**Hand-over after the customer visit**

The customer runs robotics courses in technical colleges. It wants an ant-shaped, six-legged walking robot, moved by hobby servos, that students build, program and repair. It will take 50 a year.

What it has to do:
- Walk and turn. The course teaches leg movement, so each foot must be placeable forward, sideways and in height.
- Roll its head at least 75° each way, tilt it, and wag its tail.
- Pick a 30 g block off the floor with its jaws and carry it along the test lane.
- Fit the lane: 500 mm between the rails, a 750 mm start box, a gate 250 mm high (passed with the head level) and sills 10 mm high.
- Weigh no more than 3 kg.
- Run for an hour on one pack, at a mean draw of 25 W.

What it must take:
- The colleges' battery: 11.1 V, 3 Ah, 10 A, 105 x 35 x 23 mm, 220 g, with an XT60 plug and 8 mm of room for leads at one end. Packs are charged in a fire-safe cupboard, so the pack must come out with nothing else disturbed.
- The course's boards: an Arduino Mega 2560 (101.6 x 53.3 mm), an HC-05 radio, and an HC-SR04 distance sensor looking forward (board 45 x 20 mm, two cans 16 mm across, 26 mm apart).

College rules: a fuse in the pack's line, and one switch that cuts all power and can be reached from above while the legs move.

Students use hand tools only. We may solder, glue or heat things before delivery. Use is indoors and dry, at 10 to 35 °C.

Our shop: we machine, fold, laser-cut, mould and print plastics and light metals, and make up boards and wiring. Hobby and electronics wholesalers supply the rest.

The designer's answer:

## What one foot has to carry

I estimate 2.65 kg, or 26 N. Of that, 21 large servos with horns make 21 x 57.5 g = 1.2 kg. The robot walks on three feet at a time, so the lone middle foot bears half the weight. I take 14 N, to allow for sway.

Standing wide, a middle foot is up to 69 mm outside its lift axis. On six feet that is harmless: 26 N / 6 x 69 mm = 0.30 N m. On three it would bear about 12 N, as it stands further out than the other two, and ask 12 N x 69 mm = 0.83 N m. The robot therefore steps in before it walks, to 28 mm for the middle feet and 42 mm for the others, with a stride of 44 mm.

## Choices weighed

| Question | Taken | Alternative | Why it loses |
|---|---|---|---|
| Joints per leg | three | two, swing and lift | no sideways placing; the foot runs on an arc and scrubs 22² / (2 x 90) = 2.7 mm |
| Leg servo | standard, 0.92 N m stall | micro, 0.18 N m | the lift needs 0.43 N m |
| Hip bearing | horn above, M4 pivot below | horn alone | the servo's output bearing would take 14 N x 90 mm = 1.26 N m |
| Way out for the pack | hatch in the belly | from above | the controller and 22 servo plugs lie in the way |
| Making the shapes | filament printing | moulding, or cut sheet | 18 different shapes at 50 sets a year don't repay moulds; flat sheet can't join two crossed servo seats in one piece |

## Two plates and seven upright servos

Two plates, 249.5 x 178.6 x 6 mm, lie 56 mm apart. That gap holds 46 mm of servo and horn, and 10 mm for the floor and bolt head under it. Each hip horn is screwed under the top plate, and its servo turns with the leg. An M4 bolt through the bottom plate is the second bearing, so the 1.26 N m becomes a pair of forces of about 23 N. The tail uses the same arrangement.

The femur is 70 mm between axes and the tibia 110 mm to the foot's centre. Femur and tibia hang on servo shafts alone. That keeps the leg simple, but knocks go into the servos' bearings. That stays open until a leg has been tried with knocks; if the bearings suffer, the femur needs a second arm with pivots.

## Torque, axis by axis

I count half the stall torque as lasting: 0.46 N m for the large servo and 0.09 N m for the micro.

| Axis | Worst need | Lasting |
|---|---|---|
| Hip, 6 | foot scrubbing at friction 0.3: 14 N x 0.3 x 90 mm = 0.38 N m | 0.46 |
| Lift, 6 | foot 34 mm out at the stroke's end: 0.48, less 0.05 for the leg's own weight = 0.43 N m | 0.46 |
| Knee, 6 | foot 30 mm inside the knee: 0.42 N m | 0.46 |
| Head tilt | 280 g within 75 mm and 30 g at 195 mm: at most 0.26 N m | 0.46 |
| Head roll | rolled 90° with the head tilted up 28°, 280 g within 53 mm and 30 g at 61 mm off the axis: at most 0.16 N m | 0.46 |
| Tail | vertical axis, so only inertia | 0.46 |
| Jaws | see below | 0.09 |

The lift has little in hand. At a full 3 kg it would need about 0.49 N m, so the mass has to stay below about 2.8 kg.

## A head that reaches the floor

The roll servo sits between the plates and turns a U bracket. The tilt servo sits inside the U, with its horn on one arm and an M4 pivot on the other. The tilt axis is 102 mm above the floor and the jaw tips are about 195 mm from it. They touch the floor at about 20° of tilt, and 28° is available.

One micro servo drives the right jaw, and printed gear sectors turn the left one equally. At stall each bare jaw would press with 0.09 N m / 107 mm = 0.84 N. With friction of 0.28 the pair would hold 2 x 0.84 x 0.28 = 0.47 N, or 48 g. At lasting torque it would hold 24 g, which is 6 g short of the block. Each jaw therefore has a rubber pad, 16 x 4 x 1 mm, on the straight part of its bite, where it meets the block before the printed tip does. A block may bear on the pads' far ends, 124 mm from the pivots. There lasting torque presses with 0.045 N m / 124 mm = 0.36 N, and at a friction of 0.5 the pair holds 2 x 0.36 x 0.5 = 0.36 N, or 37 g. That friction has to be tried on the course's block.

The distance sensor's two cans look out as the eyes.

## Power and the stop

Current runs from the XT60 socket through a 10 A fuse and the rocker switch to a 15 A, 5 V converter. Twenty-one large servos moving at 0.6 A take 12.6 A. Stalled at 1.4 A or more they would take at least 29 A, so the controller must start them one after another. The controller, radio and sensor have their own supply behind the same fuse and switch.

The switch sits in the cover's rear left slope, 135 mm above the floor and inside the legs, whose knees stay at least 87 mm from the hip axes in the walk. The servos have no brakes, so the body sinks when it is switched off, and the course's instructions must keep hands from under it.

## Leads beside the axes

A lead held at radius r changes its span by at most 2 r sin(a/2) over a turn a. Ties therefore hold the leads close to the axes:
- Lift: 10.6 mm away, 21 mm of change over 180°.
- Hip: 11.8 mm away, 18 mm over 100°.
- Head roll: a window in the U bracket 15.8 mm away, 22 mm for 90° either way.

Free loops take up the change. The price is 14 cable ties, some of which are cut when a leg servo comes out.

## Pieces and how they are made

| Pieces | Material | Process and what it asks |
|---|---|---|
| Plates, battery door, controller bridge | PLA | printed flat; the plates just fit a 250 mm bed |
| Femurs, tibiae, jaws | PLA | printed flat, so that layers run along them |
| Coxae, tail bracket | PLA | printed on the wall, layers along the leg or tail |
| U bracket | PLA | printed on edge, layers round the U |
| Tilt bracket, roll adapters, socket holder | PLA | printed on a flat face |
| Cover, head | PLA | printed shells with supports that can be reached |
| Tail | PLA | printed standing, its room closed by a gable |
| Antennae | aluminium 1050-H14 | 3 mm wire, bent; a bare end could stab the eye of a student bending over the robot, so each wire ends inside a soft silicone bead, 12 mm across, with 3 mm of silicone beyond the wire |
| Servo shield | FR4 | two-layer board, soldered here |

Bought in are the servos and horns, converter, fuse and holder, switch, connectors, screws, nuts, washers, spacers, M3 inserts, a foam pad, the jaws' rubber pads, the antennae's beads and ties.

## Building it and opening it again

1. We melt in the inserts, solder the shield, the sensor's straight header and the battery socket's wires, glue in the antennae, glue on their beads, and stick the pads on the jaws.
2. Students build the legs, tail bracket, neck and head as units, with the servos centred.
3. The electrics and roll servo go on the bottom plate, then the legs and tail bracket on their pivots.
4. The top plate goes down on the seven horns.
5. Neck, head and tail follow, then plugs, ties and cover.
6. Fuse, pack and door go in last.

To charge, pull the plug, undo two M3 screws and lower the pack; its lead and plug follow, in over the socket holder and out through the hatch. With the sensor unclipped, a driver reaches the jaw screws through the eyes.

## Check against the brief

| Target | Verdict |
|---|---|
| Feet placeable three ways | met: three driven joints per leg |
| Walking and turning | to be tested: lift needs 0.43 of 0.46 N m; if its servos overheat, they must be stronger |
| Head roll 75° | met: 90° each way |
| Head tilt, tail wag | met: tilt 28° up and about 20° down, where the jaws touch the floor; tail 45° each way |
| Block off the floor | met for reach: the jaw tips touch the floor at about 20° of the 28° of tilt |
| Carry 30 g along the lane | to be tested: the padded jaws hold 37 g at lasting torque, if friction on the course's block is 0.5; below about 0.41 the jaw servo must be stronger |
| 500 mm lane | met: about 430 mm walking |
| 750 mm start box | met: about 660 mm |
| 250 mm gate | met: 222 mm with the head level; above about 12° of upward tilt the antennae would touch |
| 10 mm sills | to be tested: feet lift 18 mm, but pass 10 mm only in mid-step, so the gait must raise them before they swing |
| 3 kg | to be weighed: 2.65 kg estimated |
| One hour at 25 W | to be tested: 33.3 Wh / 25 W = 1.3 h, if the mean draw holds; all large servos moving take 12.6 A x 5 V = 63 W, so programs must rest them over 60% of the time |
| Colleges' pack | met: hatch 116.8 x 36.5 mm for 113 x 35 mm of pack and leads; at most about 7.5 A drawn at 11.1 V, of 10 A |
| Pack out alone | to be tested: nothing else is unfastened, but the plug has to pass the other leads on its way to the hatch; if it catches, they need a guide |
| Fuse, one switch | met: both carry the pack's whole current, and no walking leg passes over the switch |
| Course's boards | met if the sensor has a straight header: a plug on a right-angle one would meet the jaws' gears. Most HC-SR04s come with a right-angle one, so we must solder in a straight one before delivery |
| Hand tools | met: heat and glue are used only before delivery |
| 10 to 35 °C | to be tested beside hard-worked servos, as PLA softens at about 55 °C; brackets that come near that must be printed in PETG |

design.py (build123d, millimetres) builds the pieces and their assembly, and ends with product, the parts list, where each made piece names the folder of its shop programs. Its other words: bodies: what moves as one, the first standing still; joins: how the copies of a body hold; joints: a tree, each at 0 in the pose drawn; couples: gears, screws, belts and cables; cables: drawn only; order: each copy with the way it comes from, and how far; show: about six seconds of the product at work; yearly: how many are made in a year; spec: the ratings, loads, sizes and flows of such a product; drives: what moves each axis; tools: tool points with their payload; balances: it walks, flies, swims or balances. Part 1 of 3:

FILE: design.py
"""Ant hexapod: a printed six-legged walker with 22 hobby servos."""

from collections import defaultdict
from math import acos, asin, atan2, cos, degrees, hypot, radians, sin, sqrt, tan

from build123d import *


ON_BASE = (Align.CENTER, Align.CENTER, Align.MIN)
HANGING = (Align.CENTER, Align.CENTER, Align.MAX)
LEFT, RIGHT = 1, -1

# Fasteners: ISO 7380 button heads, ISO 4017 bolts, ISO 10511 lock nuts, ISO 7089 washers
M3_CLEAR, M4_CLEAR = 3.3, 4.3
BUTTON_HEAD = {3: (5.7, 1.65, 2), 4: (7.6, 2.2, 2.5)}  # across, high, key
LOCK_NUT = {3: (5.5, 2.4, 4), 4: (7, 3.2, 5)}  # across flats, hexagon, overall
HEX_HEAD_H, M4_TRAP = 2.8, 7.3
INSERT_D, INSERT_L = 4, 4  # M3 brass heat-set insert
PILOT, SMALL_PILOT, PILOT_DEPTH = 2.3, 1.8, 8.5  # for tapping screws of 2.9 and 2.2
WASHER_D, WASHER_T = 9, 0.8
FIT = 0.3  # a side, round a bought part in a printed opening
PIVOT_PLAY, LEAD_IN = 0.2, 0.5
POINT_R = 0.6  # a nozzle prints no sharp point

# MG996R standard servo: z along the shaft from the bottom of the case, the lead at +x; the rib on its flange is trimmed off before fitting
SERVO_L, SERVO_W, SERVO_H, SERVO_NOSE = 40.5, 20, 36.5, 10
SERVO_MID = SERVO_NOSE - SERVO_L / 2
FLANGE_L, FLANGE_W, FLANGE_T, FLANGE_Z = 54, 19, 2.5, 27.5
FLANGE_TOP = FLANGE_Z + FLANGE_T
FLANGE_PITCH = (48, 10)
SERVO_HOLES = [(SERVO_MID + i * FLANGE_PITCH[0] / 2, j * FLANGE_PITCH[1] / 2) for i in (1, -1) for j in (1, -1)]
SERVO_BOSS, JOURNAL_Z, GEAR_COVER_H = 40.5, 33, 2
GROMMET_L, GROMMET_Z = 3.5, 4.5
SERVO_SEAMS, SEAM_W = (4.5, 24), 0.4  # bottom lid and gear cover
SPLINE_D, SPLINE_TEETH, SPLINE_TOP, SHAFT_THREAD = 5.9, 25, 44.8, 7
HORN_D, HORN_T, HORN_TOP, HORN_CIRCLE, HORN_ACCESS = 20, 3, 46, 14, 8  # 25T aluminium disc horn

# SG90 micro servo, with the same axes
MICRO_L, MICRO_W, MICRO_H, MICRO_NOSE = 22.5, 11.8, 22.5, 5.9
MICRO_MID = MICRO_NOSE - MICRO_L / 2
MICRO_FLANGE_L, MICRO_FLANGE_Z, MICRO_FLANGE_T, MICRO_PITCH = 32, 15.9, 2.5, 28
MICRO_BOSS, MICRO_SPLINE_D, MICRO_TEETH, MICRO_TOP = 26.5, 4.8, 21, 29.6
ARM_HUB_D, ARM_REACH, ARM_TIP_D, ARM_T, ARM_TOP = 7, 14, 4, 1.5, 30.4

# The leads are ribbons; cable ties of 2.5 hold them beside the joints' axes
LEAD_D, STACK, STACK_W = 1.2, 3, 4.8  # a core; ribbons that run together; the widest of them
TIE_W, TIE_T, TIE_HEAD, TIE_ROOM = 2.5, 0.9, (4.5, 3.5, 4.5), 0.5
LIFT_TIE_Z, HIP_TIE_Z, ROLL_TIE_AT = 9, 18, (-20, 5)  # on the servo's case; the last as x, z

# Body: x forward, y to the left, z from the top face of the bottom plate
DECK = 64  # above the floor
PLATE_T, PLATE_GAP = 6, 56
ROOF = PLATE_GAP + PLATE_T
HIP_PITCH, HIP_Y, HIP_SPLAY, TAIL_X = 95, 75, 20, -118.5
LOBE_R, NOSE_LOBE, TAIL_LOBE = 14.3, 106.2, -114.7
BAY_R = (70, 34.4, 34.4, 50)  # the hollows between the lobes, from nose to tail
BRIDGE_HOLES = [(x, y) for x in (63, -19) for y in (26, -26)]
COVER_MARGIN = (18.5, 17.2, 17.2, 20.5)  # from each hollow to the foot of the cover
COVER_SLOPE, COVER_WALL, COVER_WAIST = 0.5, 1.6, 51.5
COVER_ENDS = (-104, 100)  # its feather points are cut off
COVER_SHOULDERS = [(85, 47.5, 55), (-82.5, 46.5, 125)]  # a small flat blunts each: x, y, the way it faces
FLUTE_R, FLUTE_DEPTH = 4, 1.5  # down the waist, behind each ear
COVER_BACK = [(110, 13), (90.5, 17), (76, 20.5), (47, 29), (18.5, 22.5), (-10, 14.7), (-45, 18.8), (-66, 22), (-78, 19.4), (-91, 12.6), (-112, -2)]
EAR_Y, EAR_R, EAR_ROOT, EAR_T = 57, 4.5, 9, 1.6
EAR_HOLES = [(0, EAR_Y), (0, -EAR_Y)]

# Leg: x outward from the hip axis, z as the body; offsets are toward the head
WALL_T, FRAME_T = 5, 5
HIP_SERVO_Z = PLATE_GAP - HORN_TOP
COXA_TOP = HIP_SERVO_Z + FLANGE_TOP + FRAME_T
COXA_FOOT = 2 * WASHER_T + PIVOT_PLAY
WALL_IN = SERVO_W / 2 + 1
WALL_OUT = WALL_IN + WALL_T
FLOOR_HALF, FLOOR_TOP, PIVOT_SEAT = 10.3, 8, 6
FRAME_NOSE, FRAME_HEEL, HEEL_Z = 20, -40.5, 33.5
GUSSET_T, GUSSET_L = 2.5, 13
LIFT_AXIS, LIFT_SLANT = (55.5, 6.3), -35
COXA_HORN, COXA_BEAK, COXA_CHIN, COXA_THROAT = (42.5, 42), (79.5, 6.5), (63.5, -16.5), (32, 5.5)
COXA_BOWS = [(31, 39.7), (69.5, -4), (20, 4.5), (-20, 23)]  # a point on each hollow edge
COXA_WINDOW = [(-21.5, 36.5), (11.7, 36.5), (9.4, 25), (9.5, 13.5), (-2.8, 13.5), (-9.5, 26.5)]
LEG_SERVO_OFFSET = WALL_IN - FLANGE_TOP
FEMUR_OFFSET = LEG_SERVO_OFFSET + HORN_TOP
FEMUR_L, FEMUR_T, FEMUR_R = 70, 6, 12.3
FEMUR_CUSP, FEMUR_WAIST, FEMUR_BELLY = 10, (21, 8), 11
TIBIA_L, TIBIA_T, FOOT_R = 110, 5, 4.7  # knee to the centre of the foot
TIBIA_BROW, TIBIA_PEAK, TIBIA_SHOULDER, TIBIA_SPUR, TIBIA_ANKLE = 20.3, (16, 31.5), (28.3, 4.5), (-12.8, -40), (-3.3, -92)
TIBIA_BOWS = [(4, 22.7), (19.6, 15.5), (21.3, -55), (-5.5, -65)]

# Neck and head: x forward from the tilt axis, y to the left; the roll servo and its adapters in the body's coordinates
ROLL_SERVO_X, ROLL_Z = 78, PLATE_GAP / 2 - SERVO_MID
ADAPTER_BACK, ADAPTER_FRONT, ADAPTER_W, ADAPTER_CORNER, ADAPTER_WEB = 94, 110.5, 42, 1.5, 9
ADAPTER_T = (PLATE_GAP - SERVO_L) / 2 - FIT
ADAPTER_HOLES = [(x, y) for x in (98.3, 106.3) for y in (16, -16)]
NECK_L, YOKE_T, YOKE_H, YOKE_IN, YOKE_TIP = 32.5, 6, 30, 28, 15.5
# The head's leads pass the U bracket's back beside the horn, by a window that takes their plugs, and are tied inside its right arm
NECK_WINDOW, NECK_WINDOW_AT, NECK_WINDOW_FLARE = (6, 12), (-15, -5), 5
NECK_TIE_R, NECK_TIE_AT = 3, (-15, 1 - YOKE_IN, -7)
TILT_SERVO_Y = HORN_TOP - YOKE_IN
TILT_BACK, TILT_TOP, TILT_BOTTOM, TILT_LID_T, TILT_CHEEK_Z = -15.5, 24, -40, 4, -12
TILT_RIGHT = TILT_SERVO_Y - FLANGE_TOP - WALL_T
TILT_LEFT = YOKE_IN - WASHER_T - PIVOT_PLAY
TILT_WINDOW = (20, 30)
HEAD_HOLES = [(x, y) for x in (-6.5, 1.5) for y in (6, -6)]
HEAD_HALF, HEAD_WALL, HEAD_CREASE, HEAD_TAPER = 40, 2.5, 74.5, 53.5
HEAD_CROWN = [(113.2, 7.2), (94.5, 31.2), (74.5, 44.8), (58.5, 50.2), (40.5, 52.3), (23.5, 50.2), (13.5, 44.7), (8.5, 36.7), (7.2, 25.7),
              (8.5, 13.7), (13.5, 1.9), (21.5, -5.7), (33.5, -11), (53.5, -14.1), (74.5, -14.7), (92, -13.6), (105, -11.3)]
HEAD_NOSE, CREASE_DEPTH = (116.4, 1.3), 0.4
HEAD_WEDGE = (20.5, 48.5)  # the solid back of the skull slopes up between these
TAB_BACK, TAB_W, TAB_T, RIB_T, RIB_Y, RIB_H = -11.5, 32, 5, 2.5, 12.5, 11
EYE_PITCH, EYE_Z, EYE_D, EYE_TUBE_D = 26, 31.2, 16.6, 20
SENSOR_X, SENSOR_BOARD, SENSOR_CAN = 73.5, (45, 20, 1.6), (16, 12)  # HC-SR04
CRYSTAL, CRYSTAL_RISE = (11, 4.5, 3.5), 7
EYE_TUBE_X = SENSOR_X + SENSOR_BOARD[2]
# Two hooks hold the sensor's board against the ends of the tubes, and let it out again for a driver to reach the jaws' screws
HOOK_T, HOOK_W, HOOK_CATCH, HOOK_RAMP, HOOK_PLAY = 1.6, 5, 0.7, 2.5, 0.1
FEELER_ROOT, FEELER_SPLAY, FEELER_RISE = (65.5, 22.5, 47.8), 17, 77
FEELER_D, FEELER_DEPTH = 3, 4.8
FEELER_SHANK, FEELER_BENDS, FEELER_END = 9.5, [(62, 50), (150, 18)], 10  # bends: radius, angle
BEAD_D, BEAD_GRIP = 12, 9  # a soft bead guards eyes from the end of the wire, which reaches this far into it

# Mandibles: x along the jaw from its pivot, y outward, the top face at z = 0
JAW_ORIGIN, JAW_DROOP, JAW_T = (76.5, 0, 10.3), 21, 5
JAW_MODULE, JAW_TEETH, JAW_BACKLASH, PRESSURE_ANGLE = 1.5, 18, 0.2, 20
JAW_Y = JAW_MODULE * JAW_TEETH / 2
JAW_HUB_R = JAW_Y - 1.25 * JAW_MODULE
JAW_BACK = [(-10, 5), (3.5, 24), (11, 34), (23, 42)]
JAW_BOW, JAW_TIP = (75, 35), (127, 13)
JAW_BITE = [(106, 15), (94, 20.5), (82, 19.5), (50, 29), (28, 28.5), (16.5, 19.5), (11, 2)]
JAW_PAD, JAW_PAD_AT = (16, 4, 1), 9.5  # rubber on the straight behind the tip; its middle, from the first point of the bite
SLOT_FROM, SLOT_TO, SLOT_W = -8.5, 31.5, 7  # longer at the front, so that the pads meet before a jaw strikes the cheek
MICRO_Z = -JAW_T - 0.7 - MICRO_BOSS
SHELF_HALF, SHELF_TOP = 12, -JAW_T - 1
SHELF_BOTTOM = MICRO_Z + MICRO_FLANGE_Z + MICRO_FLANGE_T
JAW_NUT_SEAT, ARM_ANGLE, ARM_PLAY, DRIVER_HOLE = -10.6, 62, 0.2, 8.4
JAW_SEAT_R, JAW_BORE, JAW_PLAY = 10.5, 4.2, 0.1  # a wide seat keeps the idle jaw's tip level with the other

# Tail: x rearward from the tail axis, z as the body
TAIL_FRONT, TAIL_TIP, TAIL_WALL = 41, (191.5, 36), 1.6
TAIL_BACK = [(TAIL_FRONT, 47.5), (65.5, 67.5), (97, 74.4), (134, 67.5), (161.5, 55.8), (189.5, 40.3)]
TAIL_BELLY = [(189.5, 31.6), (150, 18), (109.5, 12.7), (75, 16.7), (TAIL_FRONT, 29)]
TAIL_FLANK = [(TAIL_FRONT, 30.2), (105, 40.8), (193, 25)]
TONGUE_L, SOCKET_L, SOCKET_WALL = 30, 22, 1.6
DETENT_R, DETENT_RAMP, DETENT_CATCH, DETENT_LAND = 3.2, 1.5, 0.4, 7
DETENT_H = DETENT_CATCH + FIT / 2

# Electrics, in the body's coordinates
PIN, PIN_SIDE, PIN_HOLE, PCB_T = 2.54, 0.64, 1, 1.6
CONTACT = 0.61  # a socket's spring contact grips the square pin
BATTERY, BATTERY_X, BATTERY_PLAY = (105, 35, 23), 20.5, 0.75
BATTERY_ENDS = (BATTERY_X - BATTERY[0] / 2, BATTERY_X + BATTERY[0] / 2)
# The pack comes out through a hatch in the belly, with room behind it for its leads; foam on the door presses it under the bridge
DOOR_T, DOOR_LAP, DOOR_STEP, DOOR_LIP, DOOR_EAR_R, LEAD_ROOM = 3, 2.5, 2, (2, 8), 5, 8
HATCH = (BATTERY[0] + 2 * BATTERY_PLAY + DOOR_LIP[0] + FIT + LEAD_ROOM, BATTERY[1] + 2 * BATTERY_PLAY)
HATCH_X, HATCH_R = BATTERY_ENDS[0] - BATTERY_PLAY - LEAD_ROOM + HATCH[0] / 2, 1.5
DOOR_HOLES = [(BATTERY_X, y) for y in (25, -25)]
FOAM, FOAM_SQUEEZE = (80, 25, 3), 1
BATTERY_Z = DOOR_STEP - PLATE_T + FOAM[2] - FOAM_SQUEEZE
# The bridge carries the controller over the pack
BRIDGE_H, BRIDGE_T, BRIDGE_W, BRIDGE_LEG_L, BRIDGE_LEG_X = BATTERY_Z + BATTERY[2], 3, 60, 15, (66, -16)
SPACER_H, SPACER_D = 3, 6
MEGA, MEGA_X, MEGA_TAILS, MEGA_SOCKET_H = (101.6, 53.34), -27, 2, 8.5  # Arduino Mega 2560
MEGA_HOLES, MEGA_HOLE_D = [(13.97, 2.54), (15.24, 50.8), (90.17, 50.8), (96.52, 2.54)], 3.2
MEGA_Z = BRIDGE_H + BRIDGE_T + SPACER_H
SHIELD_Z, SHIELD_BACK, SHIELD_CORNER = PCB_T + MEGA_SOCKET_H + PIN, 16, 1.5
# Connectors, from the Mega's rear right corner: first pin, pins along x, pins along y
POWER_PINS, ANALOGUE_PINS, LOW_PINS = ((27.94, 2.54), 8, 1), ((50.8, 2.54), 8, 1), ((45.72, 50.8), 8, 1)
HIGH_PINS, DOUBLE_PINS = ((18.8, 50.8), 10, 1), ((93.98, 7.62), 2, 18)
SPARE_PINS = [((73.66, 2.54), 8, 1), ((68.58, 50.8), 8, 1)]
SERVO_PINS, SENSOR_PINS, RADIO_PINS = ((30.48, 10.16), 24, 3), ((50.8, 45.72), 4, 1), ((26.04, 33.5), 1, 6)
FIRST_SERVO_PIN, PLUG_H, RADIO_SOCKET_L = 22, 14, 8.5
SUPPLY_TERMINAL, LOGIC_TERMINAL, TERMINAL_PITCH = (21.5, 25.4), (21.5, 12.7), 5.08
CONVERTER, CONVERTER_X, CONVERTER_HOLES = (38, 70), -72, (31, 63)
SWITCH_BODY, SWITCH_PANEL, SWITCH_TAB = (12.7, 19, 11), 2.1, 6  # KCD1 rocker
SWITCH_BEARING, SWITCH_Z, SWITCH_PAD = -20.5, 8.7, (17, 23)  # in the cover's rear left slope, above the legs
# The pack plugs in at the plate's left edge, between the middle and rear legs; its fuse lies between the middle and front legs
XT60, XT60_PITCH, XT60_NOSE, XT60_GRIP = (16, 15.7, 8.2), 7.2, 7.3, 8
XT60_FLANGE, XT60_SCREWS, XT60_Z = (34, 16, 3), 25, 14  # XT60E-M
HOLDER, HOLDER_AT = (36, 11, 22), (-HIP_PITCH / 2, 45.5)
FUSE_HOLDER, FUSE_AT, FUSE_EARS, FUSE_EAR_T = (22, 10, 12), (45, 38), 31, 1.6
FUSE_BODY, FUSE_BLADE, FUSE_PITCH = (10.9, 3.6, 8.8), (2.8, 0.8, 7.5), 8.1  # ISO 8820-3 mini blade


def add_pair(a, b, k=1):
    return tuple(p + k * q for p, q in zip(a, b))


def polar(radius, angle):
    return radius * cos(radians(angle)), radius * sin(radians(angle))


def pin_centre(connector):
    (x, y), along, across = connector
    return x + (along - 1) * PIN / 2, y + (across - 1) * PIN / 2


def horn_holes(turn=0):
    """Sketch of the four bolt holes of a round horn, and the way to its centre screw."""
    with BuildSketch() as holes:
        Circle(HORN_ACCESS / 2)
        with PolarLocations(HORN_CIRCLE / 2, 4, turn):
            Circle(M3_CLEAR / 2)
    return holes.sketch


def servo_seat(open_side=0):
    """Sketch of the opening and the bolt holes for a servo; open_side runs the opening out to that side."""
    with BuildSketch() as seat:
        if open_side:
            with Locations((SERVO_MID, open_side * SERVO_W)):
                Rectangle(SERVO_L + 2 * FIT + 2 * LEAD_IN, SERVO_W + 2 * (LEAD_IN - FIT))
            chamfer(seat.vertices(), LEAD_IN)
        with Locations((SERVO_MID, 0)):
            Rectangle(SERVO_L + 2 * FIT, SERVO_W + 2 * FIT)
        with Locations(*SERVO_HOLES):
            Circle(M3_CLEAR / 2)
    return seat.sketch


def lead_in(place, length, width):
    """The 45 degree mouth of an oblong opening that runs up the z of place."""
    with BuildPart() as mouth:
        with BuildSketch(Plane(place)):
            Rectangle(length + 2 * LEAD_IN, width + 2 * LEAD_IN)
        extrude(amount=LEAD_IN + 0.1, taper=45)
    return mouth.part


def corners(sketch, *spots):
    """The vertices of a sketch at these spots."""
    return [sketch.vertices().sort_by_distance(spot)[0] for spot in spots]


def splined(diameter, teeth):
    with BuildSketch() as section:
        Polygon(*[polar(diameter / 2 - 0.25 * (k % 2), 180 * k / teeth) for k in range(2 * teeth)], align=None)
    return section.sketch


# ---------------------------------------------------------------- body

LOBES = [(NOSE_LOBE, 0), (HIP_PITCH, HIP_Y), (0, HIP_Y), (-HIP_PITCH, HIP_Y), (TAIL_LOBE, 0)]
HIPS = [(row * HIP_PITCH, side * HIP_Y, side * (90 - row * HIP_SPLAY)) for side in (LEFT, RIGHT) for row in (1, 0, -1)]
CONVERTER_BOLTS = [(CONVERTER_X + i * CONVERTER_HOLES[0] / 2, j * CONVERTER_HOLES[1] / 2) for i in (1, -1) for j in (1, -1)]
FUSE_BOLTS = [add_pair(FUSE_AT, (FUSE_EARS / 2, 0), i) for i in (1, -1)]
HOLDER_SCREWS = [add_pair(HOLDER_AT, (XT60_SCREWS / 2, 0), i) for i in (1, -1)]
MEGA_SCREWS = [add_pair((MEGA_X, -MEGA[1] / 2), hole) for hole in MEGA_HOLES]


def bay_centre(k):
    """Centre of the hollow that touches lobes k and k + 1."""
    a, b = Vector(LOBES[k]), Vector(LOBES[k + 1])
    rise = sqrt((BAY_R[k] + LOBE_R) ** 2 - (b - a).length ** 2 / 4)
    return (a + b) / 2 + (b - a).normalized().cross(Vector(0, 0, 1)) * rise


def plate_outline():
    def touch(lobe, bay):
        return Vector(LOBES[lobe]) + (bay_centre(bay) - Vector(LOBES[lobe])).normalized() * LOBE_R

    with BuildSketch() as outline:
        with BuildLine():
            RadiusArc((NOSE_LOBE + LOBE_R, 0), touch(0, 0), -LOBE_R)
            for k, radius in enumerate(BAY_R):
                RadiusArc(touch(k, k), touch(k + 1, k), radius)
            for k in (1, 2, 3):
                ThreePointArc(touch(k, k - 1), add_pair(LOBES[k], (0, LOBE_R)), touch(k, k))
            RadiusArc(touch(4, 3), (TAIL_LOBE - LOBE_R, 0), -LOBE_R)
            mirror(about=Plane.XZ)
        make_face()
    return outline.sketch


def star(inset, slope, base, height):
    """The plan of the cover, inset from its foot, with walls that lean in by slope."""
    with BuildPart() as solid:
        with BuildSketch(Plane.YZ) as section:
            Polygon(*[(side * (COVER_WAIST - inset - slope * z), z) for side, z in ((1, base), (1, height), (-1, height), (-1, base))], align=None)
        extrude(section.sketch, -TAIL_LOBE, both=True)
        for k, margin in enumerate(COVER_MARGIN):
            centre, radius = bay_centre(k), BAY_R[k] + margin + inset
            with Locations((centre.X, centre.Y, base), (centre.X, -centre.Y, base)):
                if slope:
                    Cone(radius + slope * base, radius + slope * height, height - base, align=ON_BASE, mode=Mode.SUBTRACT)
                else:
                    Cylinder(radius, height - base, align=ON_BASE, mode=Mode.SUBTRACT)
        if slope:
            lean = degrees(atan2(slope, 1))
            with Locations(*[Pos(0, side * COVER_WAIST) * Rot(side * lean, 0, 0) * Pos(0, side * (FLUTE_R - FLUTE_DEPTH)) for side in (LEFT, RIGHT)]):
                Cylinder(FLUTE_R + inset / hypot(1, slope), 3 * height, mode=Mode.SUBTRACT)
    return solid.part.solids().sort_by(SortBy.VOLUME)[-1]


def make_top_plate():
    with BuildPart() as plate:
        with BuildSketch():
            add(plate_outline())
            for x, y, turn in [*HIPS, (TAIL_X, 0, 45)]:
                with Locations((x, y)):
                    add(horn_holes(turn), mode=Mode.SUBTRACT)
            with Locations(*ADAPTER_HOLES):
                Circle(M3_CLEAR / 2, mode=Mode.SUBTRACT)
            with Locations(*EAR_HOLES):
                Circle(INSERT_D / 2, mode=Mode.SUBTRACT)
        extrude(amount=PLATE_T)
        add(star(COVER_WALL + 0.6, 0, 0, PLATE_T), mode=Mode.SUBTRACT)
    return plate.part


def make_bottom_plate():
    with BuildPart() as plate:
        with BuildSketch():
            add(plate_outline())
            with Locations(*ADAPTER_HOLES, *BRIDGE_HOLES, *CONVERTER_BOLTS, *HOLDER_SCREWS, *FUSE_BOLTS):
                Circle(M3_CLEAR / 2, mode=Mode.SUBTRACT)
            with Locations(*DOOR_HOLES):
                Circle(INSERT_D / 2, mode=Mode.SUBTRACT)
            with Locations((HATCH_X, 0)):
                RectangleRounded(*HATCH, HATCH_R, mode=Mode.SUBTRACT)
        extrude(amount=PLATE_T)
        # The hatch's mouth leads the pack in, at a slope that prints without support
        with BuildSketch():
            with Locations((HATCH_X, 0)):
                RectangleRounded(HATCH[0] + 2 * LEAD_IN, HATCH[1] + 2 * LEAD_IN, HATCH_R + LEAD_IN)
        extrude(amount=DOOR_STEP, taper=20, mode=Mode.SUBTRACT)
        with Locations(*[(x, y, PLATE_T) for x, y, _ in HIPS], (TAIL_X, 0, PLATE_T)):
            CounterSinkHole(M4_CLEAR / 2, M4_CLEAR / 2 + LEAD_IN, counter_sink_angle=90)
    return plate.part


def make_battery_door():
    """Its rim bears under the bottom plate at z = 0; the step enters the hatch, and a lip stops each end of the pack."""
    with BuildPart() as door:
        with BuildSketch():
            with Locations((HATCH_X, 0)):
                RectangleRounded(HATCH[0] + 2 * DOOR_LAP, HATCH[1] + 2 * DOOR_LAP, HATCH_R + DOOR_LAP)
            with Locations((BATTERY_X, 0)):
                SlotCenterToCenter(2 * DOOR_HOLES[0][1], 2 * DOOR_EAR_R, rotation=90)
            with Locations(*DOOR_HOLES):
                Circle(M3_CLEAR / 2, mode=Mode.SUBTRACT)
        extrude(amount=-DOOR_T)
        with BuildSketch():
            with Locations((HATCH_X, 0)):
                RectangleRounded(HATCH[0] - 2 * FIT, HATCH[1] - 2 * FIT, HATCH_R)
        extrude(amount=DOOR_STEP)
        with Locations((BATTERY_X, 0, DOOR_STEP)):
            with GridLocations(BATTERY[0] + 2 * BATTERY_PLAY + DOOR_LIP[0], 0, 2, 1):
                Box(DOOR_LIP[0], FOAM[1], DOOR_LIP[1], align=ON_BASE)
        chamfer(door.edges().group_by(Axis.Z)[-1].filter_by(Axis.Y), LEAD_IN)
    return door.part


def make_controller_bridge():
    """A deck on four legs: it shields the pack from the controller's solder tails, and the legs guide the pack's sides."""
    leg_w = (BRIDGE_W - HATCH[1]) / 2
    with BuildPart() as bridge:
        with BuildSketch(Plane.XY.offset(BRIDGE_H)):
            with Locations((BATTERY_X, 0)):
                RectangleRounded(BATTERY[0] + 2 * DOOR_LIP[0], BRIDGE_W, HATCH_R)
        extrude(amount=BRIDGE_T)
        with BuildSketch():
            with Locations(*[(x, side * (BRIDGE_W - leg_w) / 2) for x in BRIDGE_LEG_X for side in (LEFT, RIGHT)]):
                Rectangle(BRIDGE_LEG_L, leg_w)
        extrude(amount=BRIDGE_H)
        chamfer(bridge.edges().group_by(Axis.Z)[0], LEAD_IN)
        with Locations(*BRIDGE_HOLES):
            Cylinder(PILOT / 2, PILOT_DEPTH, align=ON_BASE, mode=Mode.SUBTRACT)
        with Locations(*[(x, y, BRIDGE_H + BRIDGE_T) for x, y in MEGA_SCREWS]):
            Hole(SMALL_PILOT / 2, PILOT_DEPTH)
    return bridge.part


def make_socket_holder():
    """Stands on the bottom plate; the flange of the XT60 socket is screwed to its face at +y."""
    with BuildPart() as holder:
        Box(*HOLDER, align=ON_BASE)
        chamfer(holder.edges().filter_by(Axis.Y).group_by(Axis.Z)[-1], 2 * LEAD_IN)
        with BuildSketch(Plane.XZ):
            with Locations((0, XT60_Z)):
                Rectangle(XT60[1] + 2 * FIT, XT60[2] + 2 * FIT)
                with GridLocations(XT60_SCREWS, 0, 2, 1):
                    Circle(PILOT / 2)
        extrude(amount=HOLDER[1], both=True, mode=Mode.SUBTRACT)
        add(lead_in(Pos(0, HOLDER[1] / 2, XT60_Z) * Rot(90, 0, 0), XT60[1] + 2 * FIT, XT60[2] + 2 * FIT), mode=Mode.SUBTRACT)
        with GridLocations(XT60_SCREWS, 0, 2, 1):
            Cylinder(PILOT / 2, PILOT_DEPTH, align=ON_BASE, mode=Mode.SUBTRACT)
    return holder.part


# The face of the switch's pad is a chord of the cover's hollow slope; z points into the cover, y along the rocker
SWITCH_FRAME = (Pos(bay_centre(3)) * Rot(0, 0, SWITCH_BEARING)
                * Pos(sqrt((BAY_R[3] + COVER_MARGIN[3] + COVER_SLOPE * SWITCH_Z) ** 2 - (SWITCH_PAD[1] / 2) ** 2) - FIT, 0, SWITCH_Z)
                * Rot(0, 90 + degrees(atan2(COVER_SLOPE, 1)), 0))


def cover_back(wall):
    """All that lies under the cover's two humps, or under their inner face."""
    with BuildPart() as humps:
        with BuildSketch(Plane.XZ):
            with BuildLine():
                back = Spline(*[(x, z - wall * 1.1) for x, z in COVER_BACK])
                Polyline(back @ 1, (COVER_BACK[-1][0], -10), (COVER_BACK[0][0], -10), back @ 0)
            make_face()
        extrude(amount=HIP_Y, both=True)
    return humps.part


def cover_form(wall):
    base, height = (-1 if wall else 0), max(z for x, z in COVER_BACK) + 2
    with BuildPart() as form:
        add(cover_back(wall))
        add(star(wall * hypot(1, COVER_SLOPE), COVER_SLOPE, base, height), mode=Mode.INTERSECT)
    return form.part


def make_cover():
    with BuildPart() as pad:
        with BuildSketch(Plane(SWITCH_FRAME)):
            RectangleRounded(*SWITCH_PAD, 2.5)
        extrude(amount=SWITCH_PANEL)
        add(cover_back(FIT), mode=Mode.INTERSECT)
        split(bisect_by=Plane.XY)
    with BuildPart() as cover:
        add(cover_form(0))
        with BuildSketch():
            with BuildLine():
                tip = ThreePointArc(*[add_pair((0, EAR_Y), polar(EAR_R, angle)) for angle in (30, 90, 150)])
                Polyline(tip @ 1, (-EAR_ROOT, COVER_WAIST - 2), (0, COVER_WAIST - 2 - FLUTE_DEPTH), (EAR_ROOT, COVER_WAIST - 2), tip @ 0)
            make_face()
            with Locations((0, EAR_Y)):
                Circle(M3_CLEAR / 2, mode=Mode.SUBTRACT)
            mirror(about=Plane.XZ)
        extrude(amount=EAR_T, dir=(0, 0, 1))
        add(cover_form(COVER_WALL), mode=Mode.SUBTRACT)
        for x, keep in zip(COVER_ENDS, (Keep.TOP, Keep.BOTTOM)):
            split(bisect_by=Plane.YZ.offset(x), keep=keep)
        with Locations(*[Location((x, side * y), side * facing) for x, y, facing in COVER_SHOULDERS for side in (LEFT, RIGHT)]):
            Box(EAR_ROOT, EAR_ROOT, 2 * EAR_ROOT, align=(Align.MIN, Align.CENTER, Align.CENTER), mode=Mode.SUBTRACT)
        add(pad.part)
        with Locations(SWITCH_FRAME):
            Box(SWITCH_BODY[0] + FIT, SWITCH_BODY[1] + FIT, SWITCH_BODY[2], mode=Mode.SUBTRACT)
    return cover.part


# ---------------------------------------------------------------- legs

def hip_cradle(wall_outline, heel_half):
    """A wall at +y with the frame for an upright servo, and the floor that traps the M4 pivot bolt."""
    with BuildPart() as cradle:
        extrude(Plane.XZ.offset(-WALL_OUT) * wall_outline, WALL_T, dir=(0, -1, 0))
        with BuildSketch(Plane.XY.offset(COXA_TOP)):
            Polygon((FRAME_NOSE, WALL_OUT), (FRAME_HEEL, WALL_OUT), (FRAME_HEEL, -heel_half), (SERVO_MID, -heel_half), (SERVO_MID, -WALL_IN), (FRAME_NOSE, -WALL_IN), align=None)
            add(servo_seat(open_side=-1), mode=Mode.SUBTRACT)
        extrude(amount=FRAME_T, dir=(0, 0, -1))
        for x in (FRAME_HEEL, FRAME_NOSE - GUSSET_T):
            with BuildSketch(Plane.YZ.offset(x)):
                Polygon((WALL_IN - GUSSET_L, COXA_TOP - FRAME_T), (WALL_IN, HEEL_Z), (WALL_IN, COXA_TOP - FRAME_T), align=None)
            extrude(amount=GUSSET_T, dir=(1, 0, 0))
        with BuildSketch(Plane.XY.offset(COXA_FOOT)):
            Rectangle(2 * FLOOR_HALF, 2 * WALL_IN)
            Circle(M4_CLEAR / 2, mode=Mode.SUBTRACT)
        extrude(amount=FLOOR_TOP - COXA_FOOT)
        with BuildSketch(Plane.XY.offset(PIVOT_SEAT)):
            RegularPolygon(M4_TRAP / 2, 6, major_radius=False, rotation=30)
        extrude(amount=FLOOR_TOP - PIVOT_SEAT, mode=Mode.SUBTRACT)
    return cradle.part


def make_right_coxa():
    with BuildSketch() as wall:
        with BuildLine():
            Polyline((FRAME_HEEL, HEEL_Z), (FRAME_HEEL, COXA_TOP), (FRAME_NOSE, COXA_TOP))
            ThreePointArc((FRAME_NOSE, COXA_TOP), COXA_BOWS[0], COXA_HORN)
            Line(COXA_HORN, COXA_BEAK)
            ThreePointArc(COXA_BEAK, COXA_BOWS[1], COXA_CHIN)
            Line(COXA_CHIN, COXA_THROAT)
            ThreePointArc(COXA_THROAT, COXA_BOWS[2], (FLOOR_HALF, COXA_FOOT))
            Line((FLOOR_HALF, COXA_FOOT), (-FLOOR_HALF, COXA_FOOT))
            ThreePointArc((-FLOOR_HALF, COXA_FOOT), COXA_BOWS[3], (FRAME_HEEL, HEEL_Z))
        make_face()
        fillet(corners(wall, COXA_HORN, COXA_BEAK, COXA_CHIN), POINT_R)
        with BuildLine():
            Line(*COXA_WINDOW[:2])
            ThreePointArc(*COXA_WINDOW[1:4])
            Line(*COXA_WINDOW[3:5])
            ThreePointArc(*COXA_WINDOW[4:], COXA_WINDOW[0])
        make_face(mode=Mode.SUBTRACT)
        with Locations(Location(LIFT_AXIS, LIFT_SLANT)):
            add(servo_seat(), mode=Mode.SUBTRACT)
    with BuildPart() as coxa:
        add(hip_cradle(wall.sketch, WALL_IN))
        window = Pos(LIFT_AXIS[0], WALL_IN, LIFT_AXIS[1]) * Rot(-90, 0, 0) * Rot(0, 0, -LIFT_SLANT) * Pos(SERVO_MID, 0)
        add(lead_in(window, SERVO_L + 2 * FIT, SERVO_W + 2 * FIT), mode=Mode.SUBTRACT)
    return coxa.part


def make_left_coxa():
    right = make_right_coxa()
    with BuildPart() as coxa:
        mirror(right, about=Plane.XZ)
    return coxa.part


def make_femur():
    middle = FEMUR_L / 2
    upper, lower = polar(FEMUR_R, 68), polar(FEMUR_R, -86)
    with BuildPart() as femur:
        with BuildSketch():
            with BuildLine():
                ThreePointArc(lower, (-FEMUR_R, 0), upper)
                ThreePointArc(upper, FEMUR_WAIST, (middle, FEMUR_CUSP))
                mirror(about=Plane.YZ.offset(middle))
                ThreePointArc(lower, (middle, -FEMUR_BELLY), (FEMUR_L - lower[0], lower[1]))
            make_face()
            with Locations((0, 0), (FEMUR_L, 0)):
                add(horn_holes(), mode=Mode.SUBTRACT)
        extrude(amount=FEMUR_T / 2, both=True)
    return femur.part


def make_tibia():
    """The knee at the origin, the foot toward -y, the outer edge toward +x."""
    inner = -SERVO_W / 2 - FIT
    foot = [add_pair((0, -TIBIA_L), polar(FOOT_R, angle)) for angle in (-20, -90, 175)]
    with BuildPart() as tibia:
        with BuildSketch() as blade:
            with BuildLine():
                ThreePointArc((inner, TIBIA_BROW), TIBIA_BOWS[0], TIBIA_PEAK)
                ThreePointArc(TIBIA_PEAK, TIBIA_BOWS[1], TIBIA_SHOULDER)
                ThreePointArc(TIBIA_SHOULDER, TIBIA_BOWS[2], foot[0])
                ThreePointArc(*foot)
                Spline(foot[2], TIBIA_ANKLE, TIBIA_BOWS[3], TIBIA_SPUR)
                Polyline(TIBIA_SPUR, (inner, SERVO_NOSE - SERVO_L - FIT), (inner, TIBIA_BROW))
            make_face()
            fillet(corners(blade, TIBIA_PEAK, TIBIA_SPUR), POINT_R)
            add(servo_seat(open_side=1), rotation=90, mode=Mode.SUBTRACT)
        extrude(amount=TIBIA_T / 2, both=True)
    return tibia.part


# ---------------------------------------------------------------- neck and head

def make_roll_adapter():
    """Lies on a plate; the roll servo's flange is bolted into its recess."""
    recess = ROLL_SERVO_X + FLANGE_Z
    with BuildPart() as adapter:
        with BuildSketch() as plan:
            with Locations((ADAPTER_BACK, 0)):
                Rectangle(ADAPTER_FRONT - ADAPTER_BACK, ADAPTER_W, align=(Align.MIN, Align.CENTER))
            chamfer(plan.vertices(), ADAPTER_CORNER)
            with Locations((recess, 0), (recess - ADAPTER_WEB - ADAPTER_W, 0)):
                Rectangle(ADAPTER_W, SERVO_W + 2 * FIT, align=(Align.MIN, Align.CENTER), mode=Mode.SUBTRACT)
            with Locations(*ADAPTER_HOLES):
                Circle(M3_CLEAR / 2, mode=Mode.SUBTRACT)
        extrude(amount=ADAPTER_T)
        with BuildSketch(Plane.YZ.offset(ADAPTER_BACK)):
            with Locations((0, (PLATE_GAP - FLANGE_PITCH[0]) / 2)):
                with GridLocations(FLANGE_PITCH[1], 0, 2, 1):
                    Circle(M3_CLEAR / 2)
        extrude(amount=recess - ADAPTER_BACK, mode=Mode.SUBTRACT)
    return adapter.part


def make_u_bracket():
    with BuildPart() as yoke:
        with BuildSketch():
            with Locations((YOKE_TIP, 0)):
                Rectangle(NECK_L + YOKE_TIP, 2 * (YOKE_IN + YOKE_T), align=(Align.MAX, Align.CENTER))
                Rectangle(NECK_L + YOKE_TIP - YOKE_T, 2 * YOKE_IN, align=(Align.MAX, Align.CENTER), mode=Mode.SUBTRACT)
        extrude(amount=YOKE_H / 2, both=True)
        chamfer(yoke.edges().filter_by(Axis.Z).group_by(Axis.X)[-1].sort_by(Axis.Y)[1:3], LEAD_IN)
        for face in (Plane.YZ.offset(-NECK_L), Plane.XZ.offset(YOKE_IN)):
            with BuildSketch(face):
                add(horn_holes())
            extrude(amount=YOKE_T, mode=Mode.SUBTRACT)
        with BuildSketch(Plane.XZ.offset(-YOKE_IN)):
            Circle(M4_CLEAR / 2)
        extrude(amount=-YOKE_T, mode=Mode.SUBTRACT)
        inner, outer = (NECK_WINDOW_AT[0] + side * NECK_WINDOW[0] / 2 for side in (LEFT, RIGHT))
        with BuildSketch(Plane.XY.offset(NECK_WINDOW_AT[1])):
            Polygon((-NECK_L, inner), (-NECK_L, outer), (YOKE_T - NECK_L, outer - NECK_WINDOW_FLARE), (YOKE_T - NECK_L, inner), align=None)
        extrude(amount=NECK_WINDOW[1] / 2, both=True, mode=Mode.SUBTRACT)
        chamfer(yoke.edges(Select.LAST).filter_by(Plane.YZ), LEAD_IN)
        # The tie runs through a tunnel under the arm's inner face
        with BuildSketch(Plane.YZ.offset(NECK_TIE_AT[0])):
            with Locations(NECK_TIE_AT[1:]):
                Circle(NECK_TIE_R + TIE_T + TIE_ROOM)
                Circle(NECK_TIE_R, mode=Mode.SUBTRACT)
        extrude(amount=TIE_W / 2 + FIT, both=True, mode=Mode.SUBTRACT)
    return yoke.part


def make_tilt_bracket():
    front, inside = SERVO_W / 2 + FIT, -SERVO_W / 2 - FIT
    cheek_in = TILT_LEFT - WALL_T
    corner = (Align.MIN, Align.MIN, Align.MAX)
    with BuildPart() as bracket:
        with Locations((TILT_BACK, TILT_RIGHT, TILT_TOP)):
            Box(front - TILT_BACK, WALL_T, TILT_TOP - TILT_BOTTOM, align=corner)
            Box(inside - TILT_BACK, TILT_LEFT - TILT_RIGHT, TILT_TOP - TILT_BOTTOM, align=corner)
            Box(front - TILT_BACK, TILT_LEFT - TILT_RIGHT, TILT_LID_T, align=corner)
        with Locations((TILT_BACK, cheek_in, TILT_TOP)):
            Box(front - TILT_BACK, WALL_T, TILT_TOP - TILT_CHEEK_Z, align=corner)
        with BuildSketch(Plane.XZ.offset(-TILT_RIGHT)):
            add(servo_seat(open_side=-1), rotation=90)
        extrude(amount=-WALL_T, mode=Mode.SUBTRACT)
        with BuildSketch(Plane.YZ.offset(TILT_BACK)):
            with Locations(((TILT_LEFT + TILT_RIGHT) / 2, SERVO_MID + 5)):
                Rectangle(*TILT_WINDOW)
        extrude(amount=inside - TILT_BACK, mode=Mode.SUBTRACT)
        with BuildSketch(Plane.XY.offset(TILT_TOP)):
            with Locations(*HEAD_HOLES):
                Circle(INSERT_D / 2)
        extrude(amount=-TILT_LID_T, mode=Mode.SUBTRACT)
        with BuildSketch(Plane.XZ.offset(-cheek_in)):
            Circle(M4_CLEAR / 2)
            with Locations(*[(across, along) for along, across in SERVO_HOLES[:2]]):
                Circle(2)  # a driver's way to the servo's upper bolts
        extrude(amount=-WALL_T, mode=Mode.SUBTRACT)
        with BuildSketch(Plane.XZ.offset(-cheek_in)):
            RegularPolygon(M4_TRAP / 2, 6, major_radius=False)  # traps the pivot's nut
        extrude(amount=-WALL_T / 2, mode=Mode.SUBTRACT)
    return bracket.part


JAW_FRAME = Pos(JAW_ORIGIN) * Rot(0, JAW_DROOP, 0)
MICRO_FRAME = JAW_FRAME * Pos(0, -JAW_Y, MICRO_Z) * Rot(0, 0, 90)
MICRO_HOLES = [(MICRO_MID + i * MICRO_PITCH / 2, 0) for i in (1, -1)]


def feeler_frame(side):
    x, y, z = FEELER_ROOT
    return Pos(x, side * y, z) * Rot(0, 0, side * FEELER_SPLAY) * Rot(0, 90 - FEELER_RISE, 0)


def head_form(wall):
    """The head's skin, or the room inside it."""
    with BuildSketch() as side_view:
        with BuildLine():
            Spline(*HEAD_CROWN)
            Polyline(HEAD_CROWN[-1], HEAD_NOSE, HEAD_CROWN[0])
        make_face()
        if not wall:
            fillet(corners(side_view, HEAD_NOSE), 2 * POINT_R)
        else:
            offset(amount=-wall, kind=Kind.INTERSECTION)
            chin = HEAD_CROWN[-1]
            Polygon((0, TILT_TOP), (0, TILT_BOTTOM), (chin[0] - 4, TILT_BOTTOM), (chin[0] - 4, 0), (HEAD_CREASE, TILT_TOP), align=None)
            Polygon((0, TILT_TOP), (HEAD_WEDGE[0], TILT_TOP), (HEAD_WEDGE[1] + 10, TILT_TOP + 35), (0, TILT_TOP + 35), align=None, mode=Mode.SUBTRACT)
    with BuildPart() as form:
        extrude(Plane.XZ * side_view.sketch, HEAD_HALF + 1, both=True)
        with BuildSketch():
            with BuildLine():
                half = HEAD_HALF - wall
                EllipticalCenterArc((HEAD_CREASE, 0), HEAD_TAPER - wall, half, start_angle=-90, arc_size=180)
                Polyline((HEAD_CREASE, half), (-1, half), (-1, -half), (HEAD_CREASE, -half))
            make_face()
        extrude(amount=2 * HEAD_HALF, both=True, mode=Mode.INTERSECT)
    return form.part


def make_head():
    skin, eyes = head_form(0), [(side * EYE_PITCH / 2, EYE_Z) for side in (LEFT, RIGHT)]
    with BuildPart() as room:
        add(head_form(HEAD_WALL))
        # The shelf for the mandibles, the tubes behind the eyes and the sockets of the antennae stay standing
        with Locations(JAW_FRAME * Pos(0, 0, SHELF_TOP)):
            Box(2 * SHELF_HALF, 2 * HEAD_HALF, SHELF_TOP - SHELF_BOTTOM, align=HANGING, mode=Mode.SUBTRACT)
        with Locations(JAW_FRAME * Pos(0, JAW_Y, -JAW_T)):
            Cylinder(JAW_SEAT_R, -JAW_T - SHELF_TOP, align=HANGING, mode=Mode.SUBTRACT)
        with BuildSketch(Plane.YZ.offset(EYE_TUBE_X)):
            with Locations(*eyes):
                Circle(EYE_TUBE_D / 2)
            with Locations((0, EYE_Z)):
                Rectangle(EYE_PITCH + EYE_TUBE_D, EYE_TUBE_D, align=(Align.CENTER, Align.MIN))
        extrude(amount=HEAD_HALF, mode=Mode.SUBTRACT)
        edge, barb = SENSOR_BOARD[0] / 2 + FIT, SENSOR_X - HOOK_PLAY
        with BuildSketch(Plane.XY.offset(EYE_Z - SENSOR_BOARD[1] / 2)):
            Polygon((HEAD_CROWN[0][0], edge), (HEAD_CROWN[0][0], edge + HOOK_T), (barb - HOOK_RAMP, edge + HOOK_T), (barb - HOOK_RAMP, edge + FIT),
                    (barb, edge - FIT - HOOK_CATCH), (barb, edge), align=None)
            mirror(about=Plane.XZ)
        extrude(amount=HOOK_W, dir=(0, 0, 1), mode=Mode.SUBTRACT)
        with Locations(feeler_frame(LEFT), feeler_frame(RIGHT)):
            Cylinder(FEELER_D + 0.5, 2 * FEELER_DEPTH + 1.6, mode=Mode.SUBTRACT)
    with BuildPart() as head:
        add(skin)
        add(room.part, mode=Mode.SUBTRACT)
        with Locations((TAB_BACK, 0, TILT_TOP)):
            Box(HEAD_WEDGE[0] - TAB_BACK, TAB_W, TAB_T, align=(Align.MIN, Align.CENTER, Align.MIN))
        for side in (LEFT, RIGHT):
            with BuildSketch(Plane.XZ.offset(side * RIB_Y)):
                Polygon((-1, TILT_TOP + TAB_T), (12, TILT_TOP + TAB_T), (12, TILT_TOP + TAB_T + RIB_H), align=None)
            extrude(amount=RIB_T / 2, both=True)
        with BuildSketch(Plane.XY.offset(TILT_TOP)):
            with Locations(*HEAD_HOLES):
                Circle(M3_CLEAR / 2)
        extrude(amount=TAB_T, mode=Mode.SUBTRACT)
        with BuildSketch(Plane.YZ.offset(EYE_TUBE_X)):
            with Locations(*eyes):
                Circle(EYE_D / 2)
        extrude(amount=HEAD_HALF, mode=Mode.SUBTRACT)
        fillet(head.edges(Select.LAST).filter_by(GeomType.BSPLINE), POINT_R / 2)
        with Locations(*[Pos(EYE_TUBE_X, y, z) * Rot(0, 90, 0) for y, z in eyes]):
            Cone(EYE_D / 2 + LEAD_IN, EYE_D / 2 - LEAD_IN, 2 * LEAD_IN, align=ON_BASE, mode=Mode.SUBTRACT)
        # Room for the sensor's crystal
        with BuildSketch(Plane.YZ.offset(EYE_TUBE_X)):
            with Locations((0, EYE_Z + CRYSTAL_RISE)):
                Rectangle(EYE_D, CRYSTAL[1] + 2 * FIT)
        extrude(amount=CRYSTAL[2] + FIT, mode=Mode.SUBTRACT)
        with Locations(*[feeler_frame(side) * Pos(0, 0, -FEELER_DEPTH) for side in (LEFT, RIGHT)]):
            Cylinder(FEELER_D / 2 + 0.1, 2 * FEELER_DEPTH, align=ON_BASE, mode=Mode.SUBTRACT)
        # A crease runs down each cheek, and another across the lip
        with BuildSketch():
            with Locations((HEAD_CREASE, HEAD_HALF), (HEAD_CREASE, -HEAD_HALF)):
                RegularPolygon(CREASE_DEPTH, 4)
        extrude(amount=2 * HEAD_HALF, both=True, mode=Mode.SUBTRACT)
        with BuildSketch(Plane.XZ):
            with Locations(HEAD_CROWN[0]):
                RegularPolygon(CREASE_DEPTH, 4, rotation=30)
        extrude(amount=HEAD_HALF, both=True, mode=Mode.SUBTRACT)
        # Slots for the mandibles
        for side in (LEFT, RIGHT):
            with BuildSketch(Plane(JAW_FRAME * Pos(0, side * HEAD_HALF, -JAW_T / 2) * Rot(90, 0, 0))):
                with Locations(((SLOT_FROM + SLOT_TO) / 2, 0)):
                    SlotOverall(SLOT_TO - SLOT_FROM, SLOT_W)
            extrude(amount=JAW_Y, both=True, mode=Mode.SUBTRACT)
        # The idle mandible's pivot, and a driver's way to both pivots through the eyes
        with Locations(JAW_FRAME * Pos(0, JAW_Y, 0)):
            Cylinder(JAW_BORE / 2, -SHELF_BOTTOM, align=HANGING, mode=Mode.SUBTRACT)
        with BuildSketch(Plane(JAW_FRAME * Pos(0, JAW_Y, JAW_NUT_SEAT))):
            RegularPolygon(M4_TRAP / 2, 6, major_radius=False, rotation=30)
        extrude(amount=SHELF_BOTTOM - JAW_NUT_SEAT, mode=Mode.SUBTRACT)
        with Locations(*[JAW_FRAME * Pos(0, side * JAW_Y, 0) for side in (LEFT, RIGHT)]):
            Cylinder(DRIVER_HOLE / 2, EYE_Z - JAW_ORIGIN[2], align=ON_BASE, mode=Mode.SUBTRACT)
        # Seat of the micro servo
        with BuildSketch(Plane(MICRO_FRAME * Pos(0, 0, SHELF_BOTTOM - MICRO_Z))):
            with Locations((MICRO_MID, 0)):
                Rectangle(MICRO_L + 2 * FIT, MICRO_W + 2 * FIT)
            with Locations(*MICRO_HOLES):
                Circle(SMALL_PILOT / 2)
        extrude(amount=SHELF_TOP - SHELF_BOTTOM, mode=Mode.SUBTRACT)
        add(lead_in(MICRO_FRAME * Pos(MICRO_MID, 0, SHELF_BOTTOM - MICRO_Z), MICRO_L + 2 * FIT, MICRO_W + 2 * FIT), mode=Mode.SUBTRACT)
    return head.part

def gear_tooth():
    """Sketch of one involute tooth of the mandibles' gear sectors, along +x."""
    base = JAW_Y * cos(radians(PRESSURE_ANGLE))

    def half_angle(radius):
        def involute(angle):
            return degrees(tan(angle) - angle)
        return 90 / JAW_TEETH - degrees(JAW_BACKLASH / 4 / JAW_Y) + involute(radians(PRESSURE_ANGLE)) - involute(acos(base / radius))

    radii = (base, JAW_Y, (2 * JAW_Y + JAW_MODULE) / 2, JAW_Y + JAW_MODULE)
    with BuildSketch() as tooth:
        with BuildLine():
            flank = Spline(*[polar(radius, half_angle(radius)) for radius in radii])
            root = Line(flank @ 0, polar(JAW_HUB_R - 1, half_angle(base)))
            mirror(about=Plane.XZ)
            for end in (flank @ 1, root @ 1):
                Line(end, (end.X, -end.Y))
        make_face()
    return tooth.sketch


def mandible_outline(teeth):
    with BuildSketch() as outline:
        with BuildLine():
            Spline(*JAW_BACK)
            ThreePointArc(JAW_BACK[-1], JAW_BOW, JAW_TIP)
            Line(JAW_TIP, JAW_BITE[0])
            ThreePointArc(*JAW_BITE[:3])
            ThreePointArc(*JAW_BITE[2:5])
            ThreePointArc(*JAW_BITE[4:])
            Line(JAW_BITE[-1], JAW_BACK[0])
        make_face()
        fillet(corners(outline, JAW_TIP), POINT_R)
        Circle(JAW_HUB_R)
        step = 360 / JAW_TEETH
        with PolarLocations(0, teeth, -90 - step * (teeth - 1) / 2, step * teeth):
            add(gear_tooth())
    return outline.sketch


def arm_outline(play=0):
    with BuildSketch() as arm:
        Circle(ARM_HUB_D / 2 + play)
        with Locations((ARM_REACH / 2, 0)):
            SlotCenterToCenter(ARM_REACH, ARM_TIP_D + 2 * play)
    return arm.sketch


def make_idle_mandible():
    with BuildPart() as jaw:
        with BuildSketch():
            add(mandible_outline(6))
            Circle(JAW_BORE / 2, mode=Mode.SUBTRACT)
        extrude(amount=JAW_T, dir=(0, 0, -1))
    return jaw.part


def make_driven_mandible():
    with BuildPart() as jaw:
        with BuildSketch():
            mirror(mandible_outline(5), about=Plane.XZ)
            Circle(1.2, mode=Mode.SUBTRACT)
        extrude(amount=JAW_T, dir=(0, 0, -1))
        # The pocket keys it to the arm horn
        with BuildSketch(Plane.XY.offset(MICRO_Z + ARM_TOP)):
            add(arm_outline(ARM_PLAY), rotation=-ARM_ANGLE)
        extrude(amount=-JAW_T, mode=Mode.SUBTRACT)
    return jaw.part


def make_jaw_pad():
    with BuildPart() as pad:
        Box(*JAW_PAD, align=ON_BASE)
    return pad.part


def feeler_path():
    """Centre line of an antenna, from its root at the origin up +z and over toward +x."""
    with BuildLine(Plane.XZ) as path:
        last = Line((0, -FEELER_DEPTH), (0, FEELER_SHANK))
        for radius, angle in FEELER_BENDS:
            last = JernArc(last @ 1, last % 1, radius, -angle)
        Line(last @ 1, last @ 1 + (last % 1) * FEELER_END)
    return Wire(path.edges())


def make_antenna():
    path = feeler_path()
    with BuildPart() as antenna:
        with BuildSketch(Plane(path @ 0, z_dir=path % 0)):
            Circle(FEELER_D / 2)
        sweep(path=path)
    return antenna.part


def bead_frame(side):
    """The end of an antenna's wire, z along it."""
    path = feeler_path()
    return feeler_frame(side) * Plane(path @ 1, z_dir=path % 1).location


def make_antenna_bead():
    """The wire ends at z = 0; silicone glue fills the hole beyond it."""
    with BuildPart() as bead:
        with Locations((0, 0, BEAD_D / 2 - BEAD_GRIP)):
            Sphere(BEAD_D / 2)
        Cylinder(FEELER_D / 2 + 0.1, BEAD_D, align=HANGING, mode=Mode.SUBTRACT)
    return bead.part


# ---------------------------------------------------------------- tail

def make_tail_bracket():
    """A hip cradle whose heel runs on as the tongue for the tail; x points forward."""
    with BuildSketch() as wall:
        with BuildLine():
            Polyline((FRAME_HEEL, HEEL_Z), (FRAME_HEEL, COXA_TOP), (FRAME_NOSE, COXA_TOP), (FRAME_NOSE, HEEL_Z), (FLOOR_HALF, COXA_FOOT), (-FLOOR_HALF, COXA_FOOT))
            ThreePointArc((-FLOOR_HALF, COXA_FOOT), COXA_BOWS[3], (FRAME_HEEL, HEEL_Z))
        make_face()
    with BuildPart() as bracket:
        add(hip_cradle(wall.sketch, WALL_OUT))
        with Locations((FRAME_HEEL, 0, COXA_TOP)):
            Box(TONGUE_L, 2 * WALL_OUT, FRAME_T, align=(Align.MAX, Align.CENTER, Align.MAX))
        chamfer(bracket.edges().group_by(Axis.X)[0], 0.8)
        # A low stud clicks in behind the floor of the tail's socket
        with Locations((FIT - TAIL_FRONT - SOCKET_L - DETENT_R, 0, COXA_TOP - FRAME_T)):
            Cone(DETENT_R - DETENT_RAMP, DETENT_R, DETENT_H, align=HANGING)
    return bracket.part


def tail_form(wall):
    with BuildSketch() as side_view:
        with BuildLine():
            Spline(*TAIL_BACK)
            ThreePointArc(TAIL_BACK[-1], TAIL_TIP, TAIL_BELLY[0])
            Spline(*TAIL_BELLY)
            Line(TAIL_BELLY[-1], TAIL_BACK[0])
        make_face()
        if wall:
            offset(amount=-wall, kind=Kind.INTERSECTION)
            # The room ends in a gable, which prints without support
            with Locations((-wall, TAIL_TIP[1])):
                RegularPolygon(TAIL_TIP[0], 4, mode=Mode.INTERSECT)
    with BuildPart() as form:
        extrude(Plane.XZ * side_view.sketch, HIP_Y, both=True)
        with BuildSketch():
            with BuildLine():
                flanks = [ThreePointArc(*[(x, side * (y - wall)) for x, y in TAIL_FLANK]) for side in (LEFT, RIGHT)]
                for end in (0, 1):
                    Line(flanks[0] @ end, flanks[1] @ end)
            make_face()
        extrude(amount=2 * HIP_Y, both=True, mode=Mode.INTERSECT)
    return form.part


def make_tail():
    tongue = Pos(TAIL_FRONT, 0, COXA_TOP - FRAME_T / 2)
    from_front = (Align.MIN, Align.CENTER, Align.CENTER)
    with BuildPart() as room:
        add(tail_form(TAIL_WALL))
        with Locations(tongue):
            Box(SOCKET_L, 2 * HIP_Y, FRAME_T + FIT + 2 * SOCKET_WALL, align=from_front, mode=Mode.SUBTRACT)  # a shelf from flank to flank
    with BuildPart() as tail:
        add(tail_form(0))
        add(room.part, mode=Mode.SUBTRACT)
        with Locations(tongue):
            Box(SOCKET_L, 2 * WALL_OUT + FIT, FRAME_T + FIT, align=from_front, mode=Mode.SUBTRACT)
        # The stud runs in a groove until it reaches the springy end of the floor
        with Locations(tongue * Pos(0, 0, -DETENT_H)):
            Box(SOCKET_L - DETENT_LAND, 2 * (DETENT_R + FIT), FRAME_T + 0.1, align=from_front, mode=Mode.SUBTRACT)
        add(lead_in(tongue * Rot(0, 90, 0), FRAME_T + FIT, 2 * WALL_OUT + FIT), mode=Mode.SUBTRACT)
    return tail.part


# ---------------------------------------------------------------- servos

def make_servo_case():
    with BuildPart() as case:
        with BuildSketch():
            with Locations((SERVO_MID, 0)):
                RectangleRounded(SERVO_L, SERVO_W, 1.2)
        extrude(amount=SERVO_H)
        chamfer(case.edges().group_by(Axis.Z)[0], 0.8)
        with BuildSketch(*[Plane.XY.offset(z) for z in SERVO_SEAMS]):
            with Locations((SERVO_MID, 0)):
                Rectangle(FLANGE_L, FLANGE_L)
                RectangleRounded(SERVO_L - SEAM_W, SERVO_W - SEAM_W, 1, mode=Mode.SUBTRACT)
        extrude(amount=SEAM_W, mode=Mode.SUBTRACT)
        with BuildSketch(Plane.XY.offset(FLANGE_Z)):
            with Locations((SERVO_MID, 0)):
                RectangleRounded(FLANGE_L, FLANGE_W, 1.2)
            with Locations(*SERVO_HOLES):
                Circle(2, mode=Mode.SUBTRACT)
            with Locations((SERVO_MID, 0)):
                with GridLocations(FLANGE_L, FLANGE_PITCH[1], 2, 2):
                    Rectangle(4, 2.2, mode=Mode.SUBTRACT)
        extrude(amount=FLANGE_T)
        with BuildSketch(Plane.XY.offset(SERVO_H)):
            Circle(9)
            Rectangle(25, 18, align=(Align.MAX, Align.CENTER))
        extrude(amount=GEAR_COVER_H)
        Cylinder(8.5, SERVO_BOSS - 1.2, align=ON_BASE)
        Cylinder(6, SERVO_BOSS, align=ON_BASE)
        with Locations((0, 0, JOURNAL_Z)):
            Cylinder(SPLINE_D / 2 + 0.05, SERVO_BOSS, align=ON_BASE, mode=Mode.SUBTRACT)
        # Four sunk cross-head screws hold the case together
        with Locations((SERVO_MID, 0)):
            with GridLocations(SERVO_L - 6, SERVO_W - 6, 2, 2):
                Cylinder(1.9, 1.2, align=ON_BASE, mode=Mode.SUBTRACT)
                with Locations((0, 0, 0.2)):
                    Cylinder(1.6, 1, align=ON_BASE)
                Box(2, 0.5, 0.8, align=ON_BASE, mode=Mode.SUBTRACT)
                Box(0.5, 2, 0.8, align=ON_BASE, mode=Mode.SUBTRACT)
        with BuildSketch(Plane.YZ.offset(SERVO_NOSE - SEAM_W)):
            with Locations((0, GROMMET_Z)):
                Rectangle(6.5, 4)
        extrude(amount=SEAM_W + GROMMET_L, taper=12)
    return case.part


def splined_shaft(diameter, teeth, bottom, shoulder, top, thread):
    with BuildPart() as shaft:
        with Locations((0, 0, bottom)):
            Cylinder(diameter / 2, shoulder - bottom, align=ON_BASE)
        with BuildSketch(Plane.XY.offset(shoulder)):
            add(splined(diameter - 0.02, teeth))
        extrude(amount=top - FIT - shoulder)
        with Locations((0, 0, top)):
            Cone(diameter / 2 - FIT, diameter / 2 - 2 * FIT, FIT, align=HANGING)
        with Locations((0, 0, top)):
            Cylinder(thread / 2, SHAFT_THREAD, align=HANGING, mode=Mode.SUBTRACT)
    return shaft.part


def make_servo_output():
    return splined_shaft(SPLINE_D, SPLINE_TEETH, JOURNAL_Z, SERVO_BOSS + 0.5, SPLINE_TOP, 3)


def make_round_horn():
    with BuildPart() as horn:
        with BuildSketch(Plane.XY.offset(HORN_TOP)):
            Circle(HORN_D / 2)
            with PolarLocations(HORN_CIRCLE / 2, 4):
                Circle(1.5, mode=Mode.SUBTRACT)
        extrude(amount=-HORN_T)
        with Locations((0, 0, HORN_TOP)):
            Cylinder(4.2, HORN_T + 0.7, align=HANGING)
            Hole(1.6)
        with BuildSketch(Plane.XY.offset(SPLINE_TOP)):
            add(splined(SPLINE_D, SPLINE_TEETH))
        extrude(amount=-HORN_T, mode=Mode.SUBTRACT)
    return horn.part
